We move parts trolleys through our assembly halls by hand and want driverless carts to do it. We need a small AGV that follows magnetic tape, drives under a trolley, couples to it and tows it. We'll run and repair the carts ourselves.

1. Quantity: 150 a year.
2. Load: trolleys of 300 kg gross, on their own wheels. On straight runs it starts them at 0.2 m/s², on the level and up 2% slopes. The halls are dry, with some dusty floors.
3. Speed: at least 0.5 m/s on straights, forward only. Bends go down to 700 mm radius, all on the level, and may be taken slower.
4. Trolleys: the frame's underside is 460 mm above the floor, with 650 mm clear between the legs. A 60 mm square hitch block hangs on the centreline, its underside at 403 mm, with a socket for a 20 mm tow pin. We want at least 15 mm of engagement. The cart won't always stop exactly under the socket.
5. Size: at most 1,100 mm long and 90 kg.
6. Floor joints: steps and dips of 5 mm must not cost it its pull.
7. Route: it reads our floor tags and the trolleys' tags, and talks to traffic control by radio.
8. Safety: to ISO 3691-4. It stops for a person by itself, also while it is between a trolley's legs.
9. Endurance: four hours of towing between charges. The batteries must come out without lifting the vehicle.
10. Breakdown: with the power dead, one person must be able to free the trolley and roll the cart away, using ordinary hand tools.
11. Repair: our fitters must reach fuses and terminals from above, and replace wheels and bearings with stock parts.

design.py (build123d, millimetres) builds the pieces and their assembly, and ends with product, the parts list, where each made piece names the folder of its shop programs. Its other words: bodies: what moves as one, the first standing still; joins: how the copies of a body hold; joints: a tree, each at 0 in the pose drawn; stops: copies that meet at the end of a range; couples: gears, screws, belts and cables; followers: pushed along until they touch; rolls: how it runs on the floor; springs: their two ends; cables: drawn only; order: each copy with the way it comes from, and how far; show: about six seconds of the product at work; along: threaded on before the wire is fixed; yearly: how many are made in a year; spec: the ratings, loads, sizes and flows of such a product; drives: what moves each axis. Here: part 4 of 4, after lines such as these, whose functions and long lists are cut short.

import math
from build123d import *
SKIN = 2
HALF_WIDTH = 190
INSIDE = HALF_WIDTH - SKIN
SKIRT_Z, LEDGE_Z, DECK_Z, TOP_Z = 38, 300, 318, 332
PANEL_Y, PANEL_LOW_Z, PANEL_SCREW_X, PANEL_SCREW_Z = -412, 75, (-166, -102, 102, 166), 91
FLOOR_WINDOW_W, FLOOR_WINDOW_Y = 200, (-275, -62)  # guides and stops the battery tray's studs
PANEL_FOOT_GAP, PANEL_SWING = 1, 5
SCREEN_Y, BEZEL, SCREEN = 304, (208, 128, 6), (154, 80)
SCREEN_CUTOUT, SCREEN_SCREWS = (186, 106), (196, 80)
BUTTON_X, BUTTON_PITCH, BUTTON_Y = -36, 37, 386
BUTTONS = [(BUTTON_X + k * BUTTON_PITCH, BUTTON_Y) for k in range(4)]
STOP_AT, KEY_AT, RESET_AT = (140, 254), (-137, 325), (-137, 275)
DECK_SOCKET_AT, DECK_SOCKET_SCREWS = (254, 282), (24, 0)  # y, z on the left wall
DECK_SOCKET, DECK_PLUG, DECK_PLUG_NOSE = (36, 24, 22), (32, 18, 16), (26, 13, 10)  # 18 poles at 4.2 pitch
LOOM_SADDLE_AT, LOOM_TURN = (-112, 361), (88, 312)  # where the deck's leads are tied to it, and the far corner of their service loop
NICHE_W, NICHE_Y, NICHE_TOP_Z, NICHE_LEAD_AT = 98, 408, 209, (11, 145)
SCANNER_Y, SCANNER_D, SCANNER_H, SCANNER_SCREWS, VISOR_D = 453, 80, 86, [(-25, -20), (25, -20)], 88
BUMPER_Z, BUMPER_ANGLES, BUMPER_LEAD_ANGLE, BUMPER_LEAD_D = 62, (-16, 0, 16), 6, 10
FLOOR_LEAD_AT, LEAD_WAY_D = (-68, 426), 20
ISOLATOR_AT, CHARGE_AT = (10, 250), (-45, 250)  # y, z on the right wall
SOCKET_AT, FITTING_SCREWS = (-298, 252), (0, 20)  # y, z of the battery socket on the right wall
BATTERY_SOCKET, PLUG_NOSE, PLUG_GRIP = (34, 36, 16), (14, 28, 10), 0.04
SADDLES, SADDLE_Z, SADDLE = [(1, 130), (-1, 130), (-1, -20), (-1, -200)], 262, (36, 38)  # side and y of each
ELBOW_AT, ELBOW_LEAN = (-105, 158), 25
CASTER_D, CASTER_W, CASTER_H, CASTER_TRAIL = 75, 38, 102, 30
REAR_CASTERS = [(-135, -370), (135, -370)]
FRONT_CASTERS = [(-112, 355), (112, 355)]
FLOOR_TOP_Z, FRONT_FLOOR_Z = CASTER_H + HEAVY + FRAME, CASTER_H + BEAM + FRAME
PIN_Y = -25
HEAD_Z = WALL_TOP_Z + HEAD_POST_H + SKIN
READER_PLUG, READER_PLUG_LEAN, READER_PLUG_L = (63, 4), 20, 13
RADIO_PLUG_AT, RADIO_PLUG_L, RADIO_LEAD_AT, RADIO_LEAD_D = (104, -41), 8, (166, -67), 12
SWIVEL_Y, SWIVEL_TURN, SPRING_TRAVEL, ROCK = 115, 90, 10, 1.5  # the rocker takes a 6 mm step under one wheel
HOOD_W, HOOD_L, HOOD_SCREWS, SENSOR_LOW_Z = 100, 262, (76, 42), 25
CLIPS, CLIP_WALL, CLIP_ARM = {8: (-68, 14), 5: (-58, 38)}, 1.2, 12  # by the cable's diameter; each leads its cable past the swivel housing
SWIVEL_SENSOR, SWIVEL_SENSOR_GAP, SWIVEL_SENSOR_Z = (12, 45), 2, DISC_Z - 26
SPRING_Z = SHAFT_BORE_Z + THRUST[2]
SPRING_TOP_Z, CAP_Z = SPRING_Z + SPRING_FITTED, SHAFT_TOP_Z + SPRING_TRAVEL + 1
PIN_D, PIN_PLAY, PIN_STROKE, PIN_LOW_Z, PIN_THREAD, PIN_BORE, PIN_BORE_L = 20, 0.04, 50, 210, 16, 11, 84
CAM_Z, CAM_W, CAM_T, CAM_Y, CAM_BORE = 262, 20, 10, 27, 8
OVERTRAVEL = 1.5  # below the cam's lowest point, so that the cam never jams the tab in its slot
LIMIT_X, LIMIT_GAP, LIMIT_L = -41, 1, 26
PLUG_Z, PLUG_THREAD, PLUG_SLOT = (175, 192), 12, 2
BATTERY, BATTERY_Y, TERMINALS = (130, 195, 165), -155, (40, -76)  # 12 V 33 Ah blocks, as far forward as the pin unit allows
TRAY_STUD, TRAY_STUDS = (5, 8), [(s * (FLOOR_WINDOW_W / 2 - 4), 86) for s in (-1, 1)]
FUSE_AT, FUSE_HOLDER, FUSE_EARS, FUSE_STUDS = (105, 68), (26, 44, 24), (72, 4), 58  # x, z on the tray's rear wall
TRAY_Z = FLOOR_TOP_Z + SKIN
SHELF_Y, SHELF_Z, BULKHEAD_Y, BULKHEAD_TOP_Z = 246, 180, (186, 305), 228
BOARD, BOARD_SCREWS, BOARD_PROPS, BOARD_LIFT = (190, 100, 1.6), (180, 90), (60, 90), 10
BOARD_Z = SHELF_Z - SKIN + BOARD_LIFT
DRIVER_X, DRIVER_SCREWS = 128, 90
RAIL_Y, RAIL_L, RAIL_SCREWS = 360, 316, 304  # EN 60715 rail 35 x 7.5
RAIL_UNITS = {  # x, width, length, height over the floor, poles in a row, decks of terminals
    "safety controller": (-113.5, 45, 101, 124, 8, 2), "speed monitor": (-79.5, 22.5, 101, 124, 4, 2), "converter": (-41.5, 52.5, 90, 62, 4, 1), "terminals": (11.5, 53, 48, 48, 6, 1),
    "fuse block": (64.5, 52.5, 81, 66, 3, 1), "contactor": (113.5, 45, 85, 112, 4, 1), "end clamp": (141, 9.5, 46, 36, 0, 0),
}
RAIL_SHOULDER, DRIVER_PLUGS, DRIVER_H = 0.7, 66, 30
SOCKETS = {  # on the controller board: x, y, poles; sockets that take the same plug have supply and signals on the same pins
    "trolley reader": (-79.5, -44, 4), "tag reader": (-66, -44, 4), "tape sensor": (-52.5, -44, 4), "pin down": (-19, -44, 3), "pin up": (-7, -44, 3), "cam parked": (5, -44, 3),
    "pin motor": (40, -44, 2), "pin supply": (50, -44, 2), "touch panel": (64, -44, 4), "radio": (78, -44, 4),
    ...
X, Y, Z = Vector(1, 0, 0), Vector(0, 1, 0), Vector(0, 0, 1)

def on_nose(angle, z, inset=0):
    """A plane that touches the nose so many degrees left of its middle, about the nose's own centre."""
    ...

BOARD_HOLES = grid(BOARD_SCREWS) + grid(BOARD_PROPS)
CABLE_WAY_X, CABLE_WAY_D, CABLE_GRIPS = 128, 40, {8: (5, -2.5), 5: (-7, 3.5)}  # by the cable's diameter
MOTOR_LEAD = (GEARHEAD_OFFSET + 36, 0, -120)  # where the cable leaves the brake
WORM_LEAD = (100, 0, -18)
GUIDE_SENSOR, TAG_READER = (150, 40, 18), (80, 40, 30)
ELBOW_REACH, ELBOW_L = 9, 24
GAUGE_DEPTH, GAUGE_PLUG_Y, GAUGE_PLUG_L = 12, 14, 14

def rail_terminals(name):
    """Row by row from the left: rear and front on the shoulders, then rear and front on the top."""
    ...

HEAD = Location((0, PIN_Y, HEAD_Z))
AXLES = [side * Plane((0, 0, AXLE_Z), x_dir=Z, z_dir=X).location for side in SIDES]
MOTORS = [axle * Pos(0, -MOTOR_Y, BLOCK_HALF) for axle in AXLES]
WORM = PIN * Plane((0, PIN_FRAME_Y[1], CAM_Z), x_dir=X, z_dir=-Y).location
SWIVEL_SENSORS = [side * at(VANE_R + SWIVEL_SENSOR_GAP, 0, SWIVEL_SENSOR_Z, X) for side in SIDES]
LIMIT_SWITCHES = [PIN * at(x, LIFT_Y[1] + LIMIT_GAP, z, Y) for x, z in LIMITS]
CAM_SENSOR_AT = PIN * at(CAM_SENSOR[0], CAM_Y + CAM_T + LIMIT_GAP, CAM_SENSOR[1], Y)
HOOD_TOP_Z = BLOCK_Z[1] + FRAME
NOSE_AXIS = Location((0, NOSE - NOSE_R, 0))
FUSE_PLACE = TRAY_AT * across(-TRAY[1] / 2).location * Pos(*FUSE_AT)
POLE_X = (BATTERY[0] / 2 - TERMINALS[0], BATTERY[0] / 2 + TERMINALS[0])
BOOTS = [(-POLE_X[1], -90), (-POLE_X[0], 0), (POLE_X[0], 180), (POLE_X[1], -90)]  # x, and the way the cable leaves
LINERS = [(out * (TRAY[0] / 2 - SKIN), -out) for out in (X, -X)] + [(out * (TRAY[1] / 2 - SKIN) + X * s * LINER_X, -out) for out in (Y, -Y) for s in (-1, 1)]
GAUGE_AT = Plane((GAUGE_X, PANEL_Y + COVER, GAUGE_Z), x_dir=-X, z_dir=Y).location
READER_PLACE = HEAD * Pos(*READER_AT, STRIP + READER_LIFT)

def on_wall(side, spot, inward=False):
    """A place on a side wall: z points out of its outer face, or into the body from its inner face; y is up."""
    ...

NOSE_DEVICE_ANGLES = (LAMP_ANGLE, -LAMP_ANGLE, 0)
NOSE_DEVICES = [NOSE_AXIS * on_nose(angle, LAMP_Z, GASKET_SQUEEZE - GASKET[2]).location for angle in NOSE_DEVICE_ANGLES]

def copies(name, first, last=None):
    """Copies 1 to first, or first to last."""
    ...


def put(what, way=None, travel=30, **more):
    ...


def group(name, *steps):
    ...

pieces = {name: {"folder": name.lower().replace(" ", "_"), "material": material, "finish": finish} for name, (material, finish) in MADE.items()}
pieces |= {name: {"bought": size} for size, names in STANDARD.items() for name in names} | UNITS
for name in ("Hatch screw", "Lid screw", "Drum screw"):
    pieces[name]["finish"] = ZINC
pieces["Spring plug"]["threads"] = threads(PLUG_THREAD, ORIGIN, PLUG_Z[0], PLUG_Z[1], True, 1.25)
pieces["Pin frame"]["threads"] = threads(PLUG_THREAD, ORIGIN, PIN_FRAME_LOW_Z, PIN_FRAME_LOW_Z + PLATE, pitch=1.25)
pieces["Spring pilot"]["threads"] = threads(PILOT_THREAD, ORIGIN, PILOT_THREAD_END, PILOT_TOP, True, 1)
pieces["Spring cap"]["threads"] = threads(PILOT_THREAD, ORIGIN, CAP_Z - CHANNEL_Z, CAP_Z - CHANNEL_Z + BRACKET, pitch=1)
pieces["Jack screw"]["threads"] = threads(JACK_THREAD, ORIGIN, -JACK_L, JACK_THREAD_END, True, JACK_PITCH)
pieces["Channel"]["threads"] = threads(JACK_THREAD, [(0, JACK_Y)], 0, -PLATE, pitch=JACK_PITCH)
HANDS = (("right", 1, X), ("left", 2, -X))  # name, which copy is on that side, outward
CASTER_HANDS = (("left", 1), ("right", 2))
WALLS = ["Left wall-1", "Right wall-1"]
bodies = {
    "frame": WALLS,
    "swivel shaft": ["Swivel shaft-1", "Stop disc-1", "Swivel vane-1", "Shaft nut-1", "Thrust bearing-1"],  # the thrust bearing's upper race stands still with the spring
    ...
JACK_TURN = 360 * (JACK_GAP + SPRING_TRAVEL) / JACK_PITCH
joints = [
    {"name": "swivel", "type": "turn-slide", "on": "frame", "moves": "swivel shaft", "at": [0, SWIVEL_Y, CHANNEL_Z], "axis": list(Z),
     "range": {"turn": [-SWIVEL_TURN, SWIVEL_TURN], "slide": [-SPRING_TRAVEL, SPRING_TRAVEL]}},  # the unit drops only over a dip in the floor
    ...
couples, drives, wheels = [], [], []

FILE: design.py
for hand, k, out in HANDS:
    bodies[f"{hand} wheel"] = [f"{name}-{k}" for name in ("Axle", "Axle spacer", "Key", "Axle sprocket", "Wheel hub", "Tyre", "End washer", "Lock washer", "End screw")] + copies("Inner ring", 2 * k - 1, 2 * k)
    bodies[f"{hand} gearhead"] = [f"{name}-{k}" for name in ("Gearmotor shaft", "Motor sprocket", "Sprocket screw")]
    joints += [{"name": f"{hand} wheel", "type": "hinge", "on": "drive unit", "moves": f"{hand} wheel", "at": list((AXLES[k - 1] * Pos(0, 0, 30)).position), "axis": list(-X)},
               {"name": f"{hand} gearhead", "type": "hinge", "on": "drive unit", "moves": f"{hand} gearhead", "at": list(MOTORS[k - 1].position), "axis": list(-X)}]
    couples.append({"follows": f"{hand} gearhead", "drive": f"{hand} wheel", "between": [f"Motor sprocket-{k}", f"Axle sprocket-{k}"], "belt": f"Chain-{k}"})
    # 0.32 N m x 30 x 0.85 for gearhead and chain; 3000 rpm / 30
    drives.append({"joint": f"{hand} wheel", "by": [f"Gearmotor-{k}", f"Gearmotor shaft-{k}"], "rated": 8.1, "peak": 16, "speed": 600, "brake": True})
    wheels.append([f"{hand} wheel", f"Tyre-{k}"])
for hand, k in CASTER_HANDS:
    (rear_x, rear_y), (front_x, front_y) = REAR_CASTERS[k - 1], FRONT_CASTERS[k - 1]
    bodies |= {f"rear {hand} wheel": [f"Rear wheel-{k}"], f"front {hand} fork": [f"Swivel fork-{k}"], f"front {hand} wheel": [f"Front wheel-{k}"]}
    joints += [{"name": f"rear {hand} wheel", "type": "hinge", "on": "frame", "moves": f"rear {hand} wheel", "at": [rear_x, rear_y, CASTER_D / 2], "axis": list(-X)},
               {"name": f"front {hand} fork", "type": "hinge", "on": "frame", "moves": f"front {hand} fork", "at": [front_x, front_y, CASTER_H - 12], "axis": list(Z)},
               {"name": f"front {hand} wheel", "type": "hinge", "on": f"front {hand} fork", "moves": f"front {hand} wheel", "at": [front_x, front_y - CASTER_TRAIL, CASTER_D / 2], "axis": list(-X)}]
    wheels += [[f"rear {hand} wheel", f"Rear wheel-{k}"], [f"front {hand} wheel", f"Front wheel-{k}"]]
drives.append({"joint": "cam", "by": ["Worm gearmotor-1", "Worm shaft-1"], "rated": 3, "peak": 6, "speed": 120, "brake": True})

# Every screw and nut of the casters, the drive unit and the pin unit is set with medium threadlocker
# MIG fillets, stitched on the 2 mm sheet
joins = [[piece, wall, "weld"] for wall in WALLS for piece in ("Rear floor-1", "Front floor-1", "Nose-1", "Ledge-1", "Bridge-1", "Bulkhead-1", "Gutter-1")]
joins += [["Front floor-1", "Nose-1", "weld"], ["Bulkhead-1", "Front floor-1", "weld"], ["Channel seat-1", "Right wall-1", "weld"], ["Channel seat-2", "Left wall-1", "weld"]]
joins += [["Caster pad-1", "Rear floor-1", "weld"], ["Caster pad-2", "Rear floor-1", "weld"], ["Caster beam-1", "Front floor-1", "weld"], ["Swivel vane-1", "Stop disc-1", "weld"]]
joins += [["Scanner niche-1", piece, "weld"] for piece in ("Front floor-1", "Scanner visor-1", "Nose-1")] + [["Scanner visor-1", "Nose-1", "weld"]]
PRESSED = {
    "Left wall-1": copies("Wall nut", 3) + copies("Deck nut", 2), "Right wall-1": copies("Wall nut", 4, 6) + copies("Deck nut", 3, 4),
    "Rear floor-1": copies("Panel nut", 4) + copies("Tray nut", 2), "Bridge-1": copies("Bridge nut", 4), "Bulkhead-1": copies("Driver nut", 4) + copies("Board standoff", len(BOARD_HOLES)),
    "Lid-1": copies("Hatch nut", 8), "Drum-1": copies("Drum nut", 2), "Reader arm-1": copies("Reader standoff", 2), "Rear panel-1": copies("Gauge stud", 2),
    "Battery tray-1": copies("Strap nut", 2) + copies("Tray stud", 2) + copies("Tray pin", 2) + copies("Fuse stud", 2), "Hood-1": copies("Clip nut", 4) + copies("Sensor nut", 4), "Swivel housing-1": copies("Swivel bush", 2),
    "Pin guide-1": copies("Pin bush", 2), "Tow pin-1": ["Pin buffer-1"], "Spring plug-1": ["Guide rod-1"], "Axle block-1": copies("Dowel", 4) + copies("Outer ring", 4), "Axle-1": copies("Inner ring", 2), "Axle-2": copies("Inner ring", 3, 4),
}
joins += [[copy, host, "press"] for host, pressed in PRESSED.items() for copy in pressed]
joins += [[f"Terminal boot-{k + 1}", f"Battery-{k // 2 + 1}", "press"] for k in range(len(BOOTS))]
joins += [[f"Cable saddle-{k + 1}", WALLS[side > 0], "glue"] for k, (side, _) in enumerate(SADDLES)] + [["Cable saddle-5", "Deck-1", "glue"]]
joins += [["Battery pad-1", "Battery strap-1", "glue"]] + [[liner, "Battery tray-1", "glue"] for liner in copies("Tray liner", len(LINERS))]
PLUGGED = {"Reader plug-1": "Trolley reader-1", "Radio plug-1": "Radio-1", "Gauge plug-1": "Charge gauge-1", "Battery plug-1": "Battery socket-1", "Deck plug-1": "Deck socket-1"}
joins += [[plug, host, "press"] for plug, host in PLUGGED.items()]  # plugs held by their contacts' friction
RAIL_COPIES = ["Safety controller-1", "Speed monitor-1", "Converter-1", "Terminal block-1", "Fuse block-1", "Contactor-1", *copies("End clamp", 2)]
joins += [[copy, "Rail-1", "snap"] for copy in RAIL_COPIES]


def drive_side(hand, k, out):
    """The steps that fit one side of the drive unit."""
    rings = [[f"Inner ring-{n}", f"Outer ring-{n}"] for n in (2 * k - 1, 2 * k)]
    return [
        group(f"{hand} axle", put(f"Axle-{k}"), put(rings[0], -out, 20), put(rings[1], out, 95)), put(f"@{hand} axle", out, 50),
        put(copies("Dowel", 2 * k - 1, 2 * k), out, 15), put(f"Motor plate-{k}", out, 85), put(copies("Motor plate screw", 4 * k - 3, 4 * k), out, 20),
        put([f"Gearmotor-{k}", f"Gearmotor shaft-{k}"], -out, 160), put(copies("Gearmotor washer", 4 * k - 3, 4 * k), out, 20), put(copies("Gearmotor screw", 4 * k - 3, 4 * k), out, 20),
    ]


def wheel_side(hand, k, out):
    return [
        put(f"Axle spacer-{k}", out, 80), put(f"Key-{k}", Z, 15), put(f"Axle sprocket-{k}", out, 75), put(f"Motor sprocket-{k}", out, 35), put(f"Sprocket screw-{k}", Z, 15),
        put(f"Chain-{k}", in_place="threaded"),  # laid on open, and closed by its connecting link, with the clip inboard
        put(f"Chain guard-{k}", out, 75), put(copies("Guard screw", 3 * k - 2, 3 * k), out, 12),
        put([f"Wheel hub-{k}", f"Tyre-{k}"], out, 45),
        put(f"End washer-{k}", out, 20), put(f"Lock washer-{k}", out, 20), put(f"End screw-{k}", out, 30),
    ]


TRAY_DRAW = BATTERY_Y + TRAY_STUDS[0][1] - TRAY_STUD[0] / 2 - FLOOR_WINDOW_Y[0] - 1
UNDER_GUTTER = [[0, 0, 20], [0, 45, 0], [0, 0, 130]]
NOSE_WAYS = [on_nose(angle, 0).z_dir for angle in NOSE_DEVICE_ANGLES]
order = [
    # The welded body; its clinch nuts are pressed into the loose sheets, and each cross member goes into its slots in the left wall
    put("Rear floor-1"), put(copies("Panel nut", 4), Y, 5), put(copies("Tray nut", 2), -Z, 10), put(copies("Caster pad", 2), -Z, 40),
    group("left side", put("Left wall-1"), put(copies("Wall nut", 3), X, 10), put(copies("Deck nut", 2), -Z, 10), put("Channel seat-2", X)), put("@left side", -X, 40),
    group("front floor", put("Front floor-1"), put("Caster beam-1", -Z), put("Scanner niche-1", Z), put("Scanner visor-1", Z)), put("@front floor", X), put(["Ledge-1", "Gutter-1"], X),
    *[step for host in ("Bridge-1", "Bulkhead-1") for step in (group(host, put(host), put(PRESSED[host], -Z, 15)), put(f"@{host}", X))],
    group("right side", put("Right wall-1"), put(copies("Wall nut", 4, 6), -X, 10), put(copies("Deck nut", 3, 4), -Z, 10), put("Channel seat-1", -X)), put("@right side", X, 40), put("Nose-1", Y, 80),
    put("Cable saddle-1", -X, 10), put(copies("Cable saddle", 2, 4), X, 10),
    put(copies("Frame grommet", 2), Z, 10), put("Niche grommet-1", -Y, 10), put(copies("Corner guide", 2), Z), put(copies("Corner guide screw", 2), -Z, 20),
    # Nose and walls
    put("Bumper-1", Y), *[put(f"Bumper screw-{k + 1}", -on_nose(angle, 0).z_dir, 15) for k, angle in enumerate(BUMPER_ANGLES)],
    put("Scanner-1", Y, 90), put(copies("Scanner screw", 2), -Z, 15),
    *[step for k, (device, way) in enumerate(zip(("Lamp-1", "Lamp-2", "Horn-1"), NOSE_WAYS)) for step in (put(f"Gasket-{k + 1}", way, 10), put(device, way, 40), put(f"Nose device nut-{k + 1}", -way, 35))],
    put(["Main switch-1", "Charge socket-1"], X, 45), put(copies("Wall device nut", 2), -X, 40), put("Battery socket-1", -X), put(copies("Fitting screw", 2), X, 15),
    put("Elbow plug-1", -X, 20), put("Elbow nut-1", X, 15), put("Deck socket-1", X), put(copies("Deck socket screw", 2), -X, 15),
    # Casters
    put(["Rigid fork-1", "Rear wheel-1"], -Z, 80), put(["Rigid fork-2", "Rear wheel-2"], -Z, 80),
    put(["Swivel plate-1", "Swivel fork-1", "Front wheel-1"], -Z, 80), put(["Swivel plate-2", "Swivel fork-2", "Front wheel-2"], -Z, 80),
    put(copies("Caster washer", 16), -Z, 115), put(copies("Caster bolt", 16), -Z, 115),
    # Tow pin unit
    group("pin unit", put("Pin frame-1"), put(["Worm gearmotor-1", "Worm shaft-1"], Y), put(copies("Worm screw", 4), -Y, 15),
          group("cam", put("Cam-1"), put("Roller shim-1", -Y, 10), put(["Roller inner ring-1", "Roller outer ring-1"], -Y, 10), put("Roller screw-1", -Y, 20), put("Cam screw-1", Z, 10)), put("@cam", -Y, 15),
          put([*copies("Limit switch", 2), "Cam sensor-1"], Y, 25), put([*copies("Limit switch nut", 2), "Cam sensor nut-1"], Y, 25),
          group("pin guide", put("Pin guide-1"), put("Pin bush-1", -Z, 25), put("Pin bush-2", Z, 25)), put("@pin guide", Z, 50), put(copies("Pin guide screw", 4), Z, 20),
          put("Lift plate-1", -Y, 90), put("Pin washer-1", -Y, 70), put("Pin buffer-1", -Y, 70), put("Tow pin-1", Z, 190), put("Pin nut-1", path=[[0, 0, -14], [0, -50, 0]]),
          put("Pin spring-1", -Z, 115), group("guide rod", put("Spring plug-1"), put("Guide rod-1", Z, 15)), put("@guide rod", -Z, 110), put("Plug nut-1", -Z, 15)),
    put("@pin unit", path=[[0, 0, -80], [0, 25, 0], [0, 0, -270]]), put(copies("Bridge screw", 4), Z, 15),
    # Drive unit; a bench press holds the cap down on its spring, with 270 N, while its screws go in
    group("drive unit", put("Axle block-1"), put("Swivel shaft-1", Z, 45), put("Rocker pin-1", Y, 65), put("Rocker screw-1", Z, 20),
          *[step for side in HANDS for step in drive_side(*side)], *[step for side in HANDS for step in wheel_side(*side)],
          group("hood", put("Hood-1"), put(copies("Sensor nut", 2), -Y, 10), put(copies("Sensor nut", 3, 4), Y, 10), put(copies("Clip nut", 4), -Z, 10), put(copies("Hood grommet", 2), Z, 10)),
          put("@hood", Z, 140), put(copies("Hood screw", 4), Z, 15),
          put("Guide sensor-1", Y), put("Tag reader-1", -Y), put(copies("Sensor screw", 2), Y, 30), put(copies("Sensor screw", 3, 4), -Y, 40),
          put(copies("Motor cable clip", 2) + copies("Sensor cable clip", 2), Z, 15), put(copies("Clip screw", 4), Z, 15),
          group("channel", put("Channel-1"), group("housing", put("Swivel housing-1"), put("Swivel bush-1", Z, 135), put("Swivel bush-2", Z, 70)),
                put("@housing", -Z, 100), put(copies("Housing screw", 4), -Z, 20), put("Jack washer-1", Z, 10), put("Jack screw-1", Z, 35), put(copies("Channel grommet", 2), Z, 15)),
          put("@channel", Z, 165), group("stop disc", put("Stop disc-1"), put("Swivel vane-1", -Z, 10)), put("@stop disc", Z, 70),
          put("Shaft nut-1", Z, 20), put("Thrust bearing-1", Z, 160), put("Suspension spring-1", Z, 150),
          group("cap", put("Spring cap-1"), put("Spring pilot-1", -Z), put("Pilot nut-1", Z, 15)), put("@cap", Z, 95), put(copies("Cap screw", 4), Z, 15),
          *[put(f"{name}-{k}", out, 20) for _, k, out in HANDS for name in ("Swivel sensor", "Swivel sensor nut")]),
    put("@drive unit", -Z, 300), put(copies("Channel washer", 4), -Z, 15), put(copies("Channel bolt", 4), -Z, 20),
    # Electrics
    put(copies("Motor driver", 2), path=UNDER_GUTTER), put(copies("Driver screw", 4), Z, 12), put("Controller board-1", path=UNDER_GUTTER), put(copies("Board screw", len(BOARD_HOLES)), Z, 10),
    group("rail", put("Rail-1"), *[put(copy, Z, 20) for copy in RAIL_COPIES]), put("@rail", path=[[0, 0, 10], [0, -3, 0], [0, 0, 200]]), put(copies("Rail screw", 2), Z, 15),
    group("batteries", put("Battery tray-1"), put(copies("Strap nut", 2), -Z, 10), put(copies("Tray stud", 2), Z, 10), put(copies("Tray pin", 2), -Y, 15), put(copies("Fuse stud", 2), Y, 15),
          put("Main fuse-1", -Y, 15), put(copies("Fuse nut", 2), -Y, 10), *[put(f"Tray liner-{k + 1}", way, 10) for k, (_, way) in enumerate(LINERS)],
          put("Battery-1", Z, 115), put("Battery-2", Z, 115), put(copies("Terminal boot", 4), Z, 15),
          group("strap", put("Battery strap-1"), put("Battery pad-1", -Z, 70)), put("@strap", Z, 80), put(copies("Strap screw", 2), Z, 12)),
    put("@batteries", path=[[0, -TRAY_DRAW, 0], [0, 0, TRAY_STUD[1] - SKIN + 0.5], [0, -180, 0]]), put(copies("Tray screw", 2), Z, 15), put("Battery plug-1", -Y, 20),
    # Covers
    group("rear panel", put("Rear panel-1"), put(copies("Gauge stud", 2), -Y, 15), put("Charge gauge-1", Y, 15), put(copies("Gauge nut", 2), Y, 10), put("Gauge plug-1", Y, 10)),
    put("@rear panel", turn={"at": [0, PANEL_Y, LEDGE_Z - SKIN], "axis": list(-X), "angle": PANEL_SWING}, path=[[0, 0, -5], [0, -45, 0]]), put(copies("Panel screw", 4), -Y, 12),
    group("deck", put("Deck-1"), put(["Touch panel-1", "Touch glass-1"], Z, 40), put(copies("Touch panel screw", 4), -Z, 10), put([*copies("Button", 4), "Stop button-1", "Key switch-1", "Reset button-1"], Z, 45),
          put(copies("Button nut", 5) + copies("Switch nut", 2), -Z, 45), put("Handle-1", Z), put("Doubler-1", -Z, 45), put(copies("Handle screw", 2), -Z, 20), put("Cable saddle-5", -Z, 10)),
    put("Deck plug-1", X, 20),  # the deck, wired on the bench, lies on its back beside the bay
    put("@deck", Z, 60), put(copies("Deck screw", 4), Z, 12),
    group("lid", put("Lid-1"), put(copies("Hatch nut", 8), -Z, 10), put("Lid plug-1", Z, 10)),
    put("@lid", Z, 80), put("Lid grommet-1", Z, 10), put(copies("Lid screw", 3), -X, 12), put(copies("Lid screw", 4, 6), X, 12),
    put(["Battery hatch-1", "Head plate-1"], Z, 50), put(copies("Hatch screw", 8), Z, 12),
    # Head
    put(copies("Head post", 4), Z, 20), group("drum", put("Drum-1"), put(copies("Drum nut", 2), -Z, 10)), put("@drum", Z, 50), put(copies("Drum screw", 2), Z, 15),
    group("reader", put("Reader arm-1"), put(copies("Reader standoff", 2), -Z, 15), put("Trolley reader-1", Z), put(copies("Reader screw", 2), Z, 10), put("Reader plug-1", Z, 15)),
    put("@reader", Z), group("radio", put("Radio-1"), put("Antenna-1", Y, 15)), put("@radio", Z), put(copies("Head screw", 4), Z, 15), put("Radio plug-1", -Z, 10),
]

# Supply rails
#   Battery, 24 V, 30 A: batteries > main fuse, on the tray > plug and socket > main switch > fuse block; the charge socket joins at the battery socket, by 4 mm2.
#   Wheel drives, 24 V, 25 A fuse: fuse block > two poles of the contactor > one driver each (5 A rated, 10 A peak); 6 mm2 to the contactor, 2.5 mm2 after it.
#   Pin drive, 24 V, 0.7 A, 3 A fuse: fuse block > the contactor's third pole > the board's H-bridge, which has no other supply. The board reads the battery's voltage here.
#   Control, 24 V, 2 A: 3 A slow fuse > key switch > charge gauge and converter > safety controller and board; the board makes 5 V, 0.5 A for its logic.
# Stop circuit
#   The safety controller reads, each on inputs of its own, both contacts of the stop button, the four-wire bumper, the safety scanner's two outputs, both swivel sensors, the reset button and the contactor's mirror contact.
#   Its speed monitor counts two Hall channels of each motor, which the drivers pass on, and checks one against the other.
#   Its first output holds the contactor, and so all three drives. The second and third feed each driver's enable and its motor's brake coil (0.3 A), apart from the drivers' power:
#   a motor that runs on can't hold its brake open, and a welded contactor neither keeps the wheels driven nor allows a restart. The fourth tells the board.
#   Stop button, bumper and overspeed wait for the reset button; the scanner's protective field frees the drives by itself, 2 s after it is clear.
# Fields and speeds (ISO 3691-4)
#   The safety controller alone chooses the scanner's field, by pairs of opposite signals that the scanner checks, and stops the drives over the speed that goes with it:
#   both swivel sensors see the vane: straight ahead, the trolley's width and 0.6 m long, against 0.4 m to stop from the full 0.65 m/s;
#   one sees it: that side's bend, run at 0.25 m/s and stopped over 0.3; neither, as also with a broken lead: both bends' fields, at the creep.
#   The board only asks for the narrow field, between a trolley's legs. It gets it while the wheels creep at 0.1 m/s, and over 0.12 m/s the drives stop.
#   From 0.12 m/s the bumper yields 10 mm until it switches, 14 in the 115 ms until the brakes close and 16 in braking on a dusty floor: 40 of its 48.
# Loads and inputs
#   Each gearmotor's phases, Hall sensors and brake: its driver, by one screened cable. Drivers' speed, torque limit, direction, brake release, speed pulses and alarm: the board, by the sockets at its ends.
#   The scanner's two warning fields: the board, which slows down on the outer (2 m) and waits on the inner (0.9 m).
#   Tape sensor, both tag readers, radio and touch panel: the board's two RS-485 lines. Lamps and horn: its switched outputs.
#   Pin limit switches, cam sensor, the four buttons, the safety controller's copies of both swivel sensors, and the charge socket's pilot contact, which bars driving: its optocoupled inputs.
#   The swivel's angle is counted by the wheels' Hall pulses, and set right at each edge of the vane. The board holds the wheels' pull to 70 N over the sine of that angle.
# The rear panel's and the radio's leads unplug. The deck's all end in one keyed plug, behind a service loop that lets the deck be turned over and laid on the lid.


def lead(d, finish, *corners):
    """A cable along straight runs, with bends of 3.4 diameters; a body's name stands before the corners that it carries."""
    body, run = "frame", []
    for corner in corners:
        if isinstance(corner, str):
            body = corner
        else:
            run.append((body, Vector(corner)))
    ways = [(b - a).normalized() for (_, a), (_, b) in zip(run, run[1:])]
    through = [(*run[0], ways[0])]
    for (body, corner), before, after in zip(run[1:], ways, ways[1:]):
        back = 3.4 * d * math.tan(math.radians(before.get_angle(after)) / 2)
        through += [(body, corner - before * back, before), (body, corner + after * back, after)]
    through.append((*run[-1], ways[-1]))
    return {"d": d, "finish": finish, "through": [[body, list(point), list(way)] for body, point, way in through]}


def arch(d, finish, first_way, last_way, *points):
    """A cable that stands free, in one smooth curve."""
    points = [Vector(point) for point in points]
    ways = [first_way, *[(b - a).normalized() for a, b in zip(points, points[2:])], last_way]
    return {"d": d, "finish": finish, "through": [["frame", list(point), list(way)] for point, way in zip(points, ways)]}


def down(point, z):
    """The last two corners of a cable that comes down to a terminal from the height z."""
    x, y, _ = point
    return (x, y, z), tuple(point)


def up(point, z):
    return down(point, z)[::-1]


def board_socket(name, x=0):
    return SOCKETS[name][0] + x, SHELF_Y + SOCKETS[name][1], BOARD_Z + BOARD[2]


def terminal(name, k):
    x, y, z = rail_terminals(name)[k]
    return RAIL_UNITS[name][0] + x, RAIL_Y + y, FRONT_FLOOR_Z + z


def driver_terminal(side, x, end):
    return side * (DRIVER_X + x), SHELF_Y + end * DRIVER_PLUGS / 2, SHELF_Z + DRIVER_H


def link(d, finish, first, z, last, *between):
    """From one terminal to another, by a level run at the height z."""
    return lead(d, finish, *up(first, z), *[(x, y, z) for x, y in between], *down(last, z))


def deck_lead(d, finish, lane, *corners):
    """From a device in the deck, through the saddle under it and round the service loop, to the deck's plug; lane: how far left of the loom's middle it lies."""
    (x, _), (far, out), (back, z) = LOOM_SADDLE_AT, LOOM_TURN, DECK_SOCKET_AT
    loop = [(x + lane, corners[-1][1]), (x + lane, out + lane), (far + lane, out + lane), (far + lane, back - lane), (DECK_SOCKET[2] + DECK_PLUG[2] - INSIDE, back - lane)]
    return lead(d, finish, *corners, *[(*corner, z + 1) for corner in loop])


def deck_socket(x, y):
    """Where a lead leaves the socket's underside: x from the wall, y from its middle."""
    return x - INSIDE, DECK_SOCKET_AT[0] + y, DECK_SOCKET_AT[1] - DECK_SOCKET[1] / 2


def swivel_loop(side, d, top, *corners):
    """Through the clip on the hood, half a turn round the housing, which winds and unwinds on the hood as the unit swivels, and up through the channel's grip.
    About 350 mm lie free between clip and grip, so that the loop stays off the housing when it is wound up."""
    turn = lambda x, y, z: (side * x, SWIVEL_Y + side * y, z)
    (clip_x, clip_y), (x, y), low = CLIPS[d], CABLE_GRIPS[d], HOOD_TOP_Z + CLIP_WALL + d / 2
    return (turn(clip_x, clip_y + 12, low), turn(clip_x, clip_y - 12, low), *[turn(*corner) for corner in corners[:-1]],
            "frame", turn(*corners[-1]), turn(CABLE_WAY_X + x, y, corners[-1][2] + 6), turn(CABLE_WAY_X + x, y, top))


def sensor_tail(place, straight, length=LIMIT_L):
    return [(place * Pos(0, 0, length + more)).position for more in (0, straight)]


def scanner_tail(x, z):
    """Out of the scanner's back, through the niche's grommet and up to the height z."""
    x, low = NICHE_LEAD_AT[0] + x, NICHE_LEAD_AT[1]
    return (x, SCANNER_Y - SCANNER_D / 2, low), (x, NICHE_Y - 16, low), (x, NICHE_Y - 16, z)


PLUS, MINUS, SHEATH, SIGNAL, STOP = "#b3261e rubber", "#1c2f6b rubber", "black rubber", "#74777c rubber", "#e5b80b rubber"
POLE_Y, POLE_Z = BATTERY_Y + TERMINALS[1], TRAY_Z + BATTERY[2] + 5
PLUG_X, PLUG_REAR, SOCKET_FRONT = INSIDE - BATTERY_SOCKET[2] / 2, SOCKET_AT[0] - 1.5 * BATTERY_SOCKET[0], SOCKET_AT[0] + BATTERY_SOCKET[0] / 2
PLUS_Z, MINUS_Z = SOCKET_AT[1] - 8, SOCKET_AT[1] + 8
FUSE_ENDS = [(FUSE_PLACE * Pos(0, s * FUSE_HOLDER[1] / 2, 14)).position for s in (1, -1)]
BUTTON_WIRE_Z, SWITCH_WIRE_Z, BUTTON_HALF, SWITCH_HALF = DECK_Z - 35, DECK_Z - 27, 7.5, 4  # the terminals in the sides of their contact blocks
READER_TIP = READER_PLACE * Pos(*READER_PLUG, 14) * Rot(0, -READER_PLUG_LEAN, 0) * Pos(0, 0, READER_PLUG_L)
ELBOW_TIP = on_wall(-1, ELBOW_AT) * Pos(0, 0, ELBOW_REACH) * Rot(ELBOW_LEAN - 90, 0, 0) * Pos(0, 0, ELBOW_L)
cables = [
    # Battery rail
    lead(6, SHEATH, (5 - POLE_X[0], POLE_Y, POLE_Z + 1), (POLE_X[0] - 5, POLE_Y, POLE_Z + 1)),
    lead(5, PLUS, (POLE_X[1], POLE_Y - 5, POLE_Z), *down(FUSE_ENDS[0], POLE_Z)),
    lead(5, PLUS, *up(FUSE_ENDS[1], 138), (PLUG_X, -375, 138), (PLUG_X, -375, PLUS_Z), (PLUG_X, PLUG_REAR, PLUS_Z)),
    lead(5, MINUS, (-POLE_X[1], POLE_Y - 5, POLE_Z), (-POLE_X[1], -290, POLE_Z), (120, -375, MINUS_Z), (PLUG_X, -375, MINUS_Z), (PLUG_X, PLUG_REAR, MINUS_Z)),
    lead(5, PLUS, (PLUG_X - 4, SOCKET_FRONT, PLUS_Z), (PLUG_X - 4, -190, PLUS_Z), (146, -100, 250), (134, -30, 250), (134, *ISOLATOR_AT), (HALF_WIDTH - 36, *ISOLATOR_AT)),
    lead(5, PLUS, (160, ISOLATOR_AT[0] + 7.5, ISOLATOR_AT[1]), (160, 290, 250), *down(terminal("fuse block", 2), 250)),
    lead(5, MINUS, (PLUG_X - 4, SOCKET_FRONT, MINUS_Z), (PLUG_X - 4, -190, MINUS_Z), (172, -90, 272), (172, 150, 272), (172, 310, 258), *down(terminal("terminals", 5), 258)),
    lead(4.5, PLUS, (169, CHARGE_AT[0] - 7.5, 246), (169, -90, 246), (PLUG_X + 3, -150, PLUS_Z), (PLUG_X + 3, SOCKET_FRONT, PLUS_Z)),
    lead(4.5, MINUS, (169, CHARGE_AT[0] - 7.5, 254), (169, -90, 254), (PLUG_X + 3, -150, MINUS_Z), (PLUG_X + 3, SOCKET_FRONT, MINUS_Z)),
    # Drive rails
    link(5, PLUS, terminal("fuse block", 5), 222, terminal("contactor", 6)),
    link(3.5, PLUS, terminal("contactor", 2), 232, driver_terminal(1, 0, 1)),
    link(3.5, PLUS, terminal("contactor", 1), 243, driver_terminal(-1, 0, 1), (60, 302), (-100, 302)),
    link(3.5, MINUS, terminal("terminals", 4), 236, driver_terminal(1, -10, 1)),
    link(3.5, MINUS, terminal("terminals", 0), 236, driver_terminal(-1, -10, 1), (-30, 308)),
    *[lead(8, SHEATH, "drive unit", *up((place * Pos(*MOTOR_LEAD)).position, 152), *swivel_loop(s, 8, 262, (-68, -80, 153), (76, -80, 160)),
           *down(driver_terminal(s, 13, -1), 262)) for s, place in zip((1, -1), MOTORS)],
    link(2.2, PLUS, terminal("fuse block", 4), 210, terminal("contactor", 4), (80, 410)),
    link(2.2, PLUS, terminal("contactor", 0), 226, board_socket("pin supply", -1.25)),
    link(2.2, MINUS, terminal("terminals", 3), 222, board_socket("pin supply", 1.25), (34, 300), (34, 260)),
    # Deck
    deck_lead(4, PLUS, -10, (KEY_AT[0], KEY_AT[1] + SWITCH_HALF, SWITCH_WIRE_Z), (-156, 376, 285)),
    deck_lead(3, STOP, -5.5, (RESET_AT[0] - SWITCH_HALF, RESET_AT[1], SWITCH_WIRE_Z), (-163, 292, SWITCH_WIRE_Z), (-163, 386, 285)),
    deck_lead(4, STOP, -1, (STOP_AT[0], STOP_AT[1] + BUTTON_HALF, BUTTON_WIRE_Z), (STOP_AT[0], 402, BUTTON_WIRE_Z)),
    deck_lead(4, SIGNAL, 3.5, (BUTTON_X - BUTTON_HALF, BUTTON_Y, BUTTON_WIRE_Z)),
    *[lead(4, SIGNAL, (x + BUTTON_HALF, y, BUTTON_WIRE_Z), (x + BUTTON_PITCH - BUTTON_HALF, y, BUTTON_WIRE_Z)) for x, y in BUTTONS[:-1]],
    deck_lead(5, SIGNAL, 8.5, (-64, SCREEN_Y + (SCREEN_CUTOUT[1] - 1) / 2, 295), (-64, 378, 290)),
    # Control rail
    link(2.5, PLUS, terminal("fuse block", 3), 260, deck_socket(11, 13)),
    link(2.5, PLUS, deck_socket(11, 7), 252, terminal("converter", 5), (-150, 300)),
    link(2.5, MINUS, terminal("terminals", 6), 200, terminal("converter", 7)),
    link(4, SIGNAL, terminal("converter", 1), 214, board_socket("supply")),
    link(3, SIGNAL, terminal("converter", 0), 222, terminal("safety controller", 7)),
    # Stop circuit
    link(4, STOP, deck_socket(18, 12), 246, terminal("safety controller", 0)),
    link(3, STOP, deck_socket(18, 5), 246, terminal("safety controller", 1)),
    lead(4, STOP, *[(NOSE_AXIS * on_nose(BUMPER_LEAD_ANGLE, BUMPER_Z, inset).location).position for inset in (0, 24)], (*FLOOR_LEAD_AT, 92), (*FLOOR_LEAD_AT, 226), *down(terminal("safety controller", 13), 226)),
    lead(5, STOP, *scanner_tail(-2.5, 262), *down(terminal("safety controller", 30), 262)),
    link(4, STOP, terminal("safety controller", 15), 248, terminal("contactor", 7), (30, 410)),
    link(3, STOP, terminal("safety controller", 2), 236, driver_terminal(-1, 12, 1)),
    link(3, STOP, terminal("safety controller", 23), 256, driver_terminal(1, 12, 1)),
    link(3, STOP, terminal("speed monitor", 0), 224, driver_terminal(-1, -20, 1)),
    link(3, STOP, terminal("speed monitor", 3), 250, driver_terminal(1, -20, 1), (70, 280)),
    lead(4, STOP, *sensor_tail(SWIVEL_SENSORS[0], 16, SWIVEL_SENSOR[1]), (95, 172, 249), *down(terminal("safety controller", 5), 249)),
    lead(4, STOP, *sensor_tail(SWIVEL_SENSORS[1], 16, SWIVEL_SENSOR[1]), (-95, 172, 249), *down(terminal("safety controller", 4), 249)),
    link(4, SIGNAL, terminal("safety controller", 6), 230, board_socket("safety")),
    # Signals
    *[link(4, SIGNAL, board_socket(f"{hand} driver"), 228, driver_terminal(s, -8, -1)) for hand, s in (("left", -1), ("right", 1))],
    *[lead(5, SIGNAL, "drive unit", *up((0, SWIVEL_Y + s * (HOOD_L / 2 + 9), SENSOR_LOW_Z + GUIDE_SENSOR[1] + 8), 145), *swivel_loop(s, 5, 238, (-58, -70, 149), (70, -70, 160)),
           *via, *down(board_socket(name), 238)) for s, name, via in ((1, "tape sensor", [(112, 176, 238), (100, 224, 238), (-28, 224, 238)]), (-1, "tag reader", [(-112, 176, 238)]))],
    lead(5, SHEATH, *scanner_tail(2.5, 250), *down(board_socket("scanner"), 250)),
    lead(4, SHEATH, (WORM * Pos(*WORM_LEAD)).position, (116, 40, CAM_Z), (108, 170, CAM_Z), *down(board_socket("pin motor"), CAM_Z)),
    lead(3, SHEATH, *sensor_tail(LIMIT_SWITCHES[0], 14), (-108, 42, 256), (-108, 165, 256), *down(board_socket("pin down"), 256)),
    lead(3, SHEATH, *sensor_tail(LIMIT_SWITCHES[1], 20), (-84, 70, 274), (-84, 160, 274), *down(board_socket("pin up"), 274)),
    lead(3, SHEATH, *sensor_tail(CAM_SENSOR_AT, 11), (-76, 50, 284), (-76, 160, 284), *down(board_socket("cam parked"), 284)),
    lead(3, SIGNAL, (169, CHARGE_AT[0] + 7.5, 250), (169, -26, 250), (176, -6, 234), (176, 40, 234), (180, 100, 254), (180, 165, 254), (160, 240, 254), (-42, 240, 254), *down(board_socket("charger"), 254)),
    lead(3, SIGNAL, *[(GAUGE_AT * Pos(0, GAUGE_PLUG_Y, GAUGE_DEPTH + GAUGE_PLUG_L + more)).position for more in (0, 14)], (-178, -360, 160), (-178, -300, 160), (-178, -300, 256), (-184, 200, 256), (-184, 392, 256),
         *down(terminal("converter", 4), 256)),
    lead(5, SIGNAL, (12 - HALF_WIDTH, *ELBOW_AT), (-158, *ELBOW_AT), (-166, -44, ELBOW_AT[1]), (-166, -44, 272), (-166, 160, 272), *down(board_socket("trolley reader"), 272)),
    link(5, SIGNAL, deck_socket(17, -12), 244, board_socket("touch panel"), (-60, 230)),
    link(4, SIGNAL, deck_socket(17, -4), 240, board_socket("buttons")),
    lead(3, SIGNAL, *[(NOSE_DEVICES[0] * Pos(0, 0, -depth)).position for depth in (32, 50)], *down(board_socket("left lamp"), 270)),
    lead(3, SIGNAL, *[(NOSE_DEVICES[1] * Pos(0, 0, -depth)).position for depth in (32, 50)], *down(board_socket("right lamp"), 270)),
    lead(3, SIGNAL, *[(NOSE_DEVICES[2] * Pos(0, 0, -depth)).position for depth in (32, 50)], *down(board_socket("horn"), 270)),
    # Outside
    lead(3, "#3a3a36 rubber", *up((HEAD * Pos(*RADIO_PLUG_AT, -RADIO_PLUG_L)).position, 360), (132, RADIO_LEAD_AT[1], 344), (*RADIO_LEAD_AT, 344), (*RADIO_LEAD_AT, 292), (140, 180, 280), *down(board_socket("radio"), 280)),
    arch(8, SHEATH, Plane(READER_TIP).z_dir, -Plane(ELBOW_TIP).z_dir, READER_TIP.position, (-92, -59, 435), (-130, -59, 439), (-182, -59, 423), (-236, -59, 375), (-267, -64, 305), (-254, -80, 250), (-226, -99, 208), ELBOW_TIP.position),
]

product = {
    "name": "Tape-following tunnel tugger AGV",
    "yearly": 150,
    "pieces": pieces,
    "bodies": bodies,
    "joins": joins,
    "joints": joints,
    "stops": [
        *[{"joint": "swivel.turn", "at": end, "between": ["Stop disc-1", "Spring cap-1"]} for end in (-SWIVEL_TURN, SWIVEL_TURN)],
        {"joint": "swivel.slide", "at": SPRING_TRAVEL, "between": ["Axle block-1", "Swivel housing-1"]}, {"joint": "swivel.slide", "at": -SPRING_TRAVEL, "between": ["Stop disc-1", "Swivel housing-1"]},
        {"joint": "jack", "at": 0, "between": ["Jack screw-1", "Jack washer-1"]}, {"joint": "jack", "at": JACK_TURN, "between": ["Jack screw-1", "Swivel vane-1"]},
        *[{"joint": "rocker", "at": end, "between": ["Axle block-1", "Swivel shaft-1"]} for end in (-ROCK, ROCK)],
        {"joint": "tow pin", "at": -OVERTRAVEL, "between": ["Lift plate-1", "Pin frame-1"]}, {"joint": "tow pin", "at": PIN_STROKE, "between": ["Pin buffer-1", "Pin guide-1"]},
    ],
    "couples": couples,
    "followers": [{"joint": "tow pin", "between": ["Lift plate-1", "Roller outer ring-1"], "toward": 1}],
    "springs": [{"copy": "Suspension spring-1", "from": ["swivel shaft", [0, SWIVEL_Y, SPRING_Z]], "to": ["frame", [0, SWIVEL_Y, SPRING_TOP_Z]]},
                {"copy": "Pin spring-1", "from": ["frame", [0, PIN_Y, PLUG_Z[1]]], "to": ["tow pin", [0, PIN_Y, PIN_LOW_Z + PIN_BORE_L]]}],
    "rolls": {"along": list(Y), "wheels": wheels},
    "drives": drives,
    "cables": cables,
    "order": order,
    "show": [
        {"move": {"roll": 400}, "seconds": 1.5},
        {"move": {"cam": 180}, "seconds": 1.5},
        {"move": {"roll": 900}, "seconds": 1.5},
        {"move": {"swivel.turn": -50}, "seconds": 1},  # the swivel has no motor: the two wheels steer it by running against each other
        {"move": {"swivel.turn": 50}, "seconds": 1.5},
        {"move": {"swivel.turn": 0, "cam": 0}, "seconds": 1.5},
    ],
    # A side pull of 110 N at the pin lifts the casters of one side. The pull's limit keeps it to 98 N against a trolley that sticks, and the speed's to 79 N in a bend of 600 mm.
    "spec": {"grams": 70000, "volts": 24, "watts": 240, "loads": [{"on": "Tow pin-1", "newtons": 260, "way": [0, -1, 0], "at": [0, PIN_Y, HEAD_Z]}]},
}
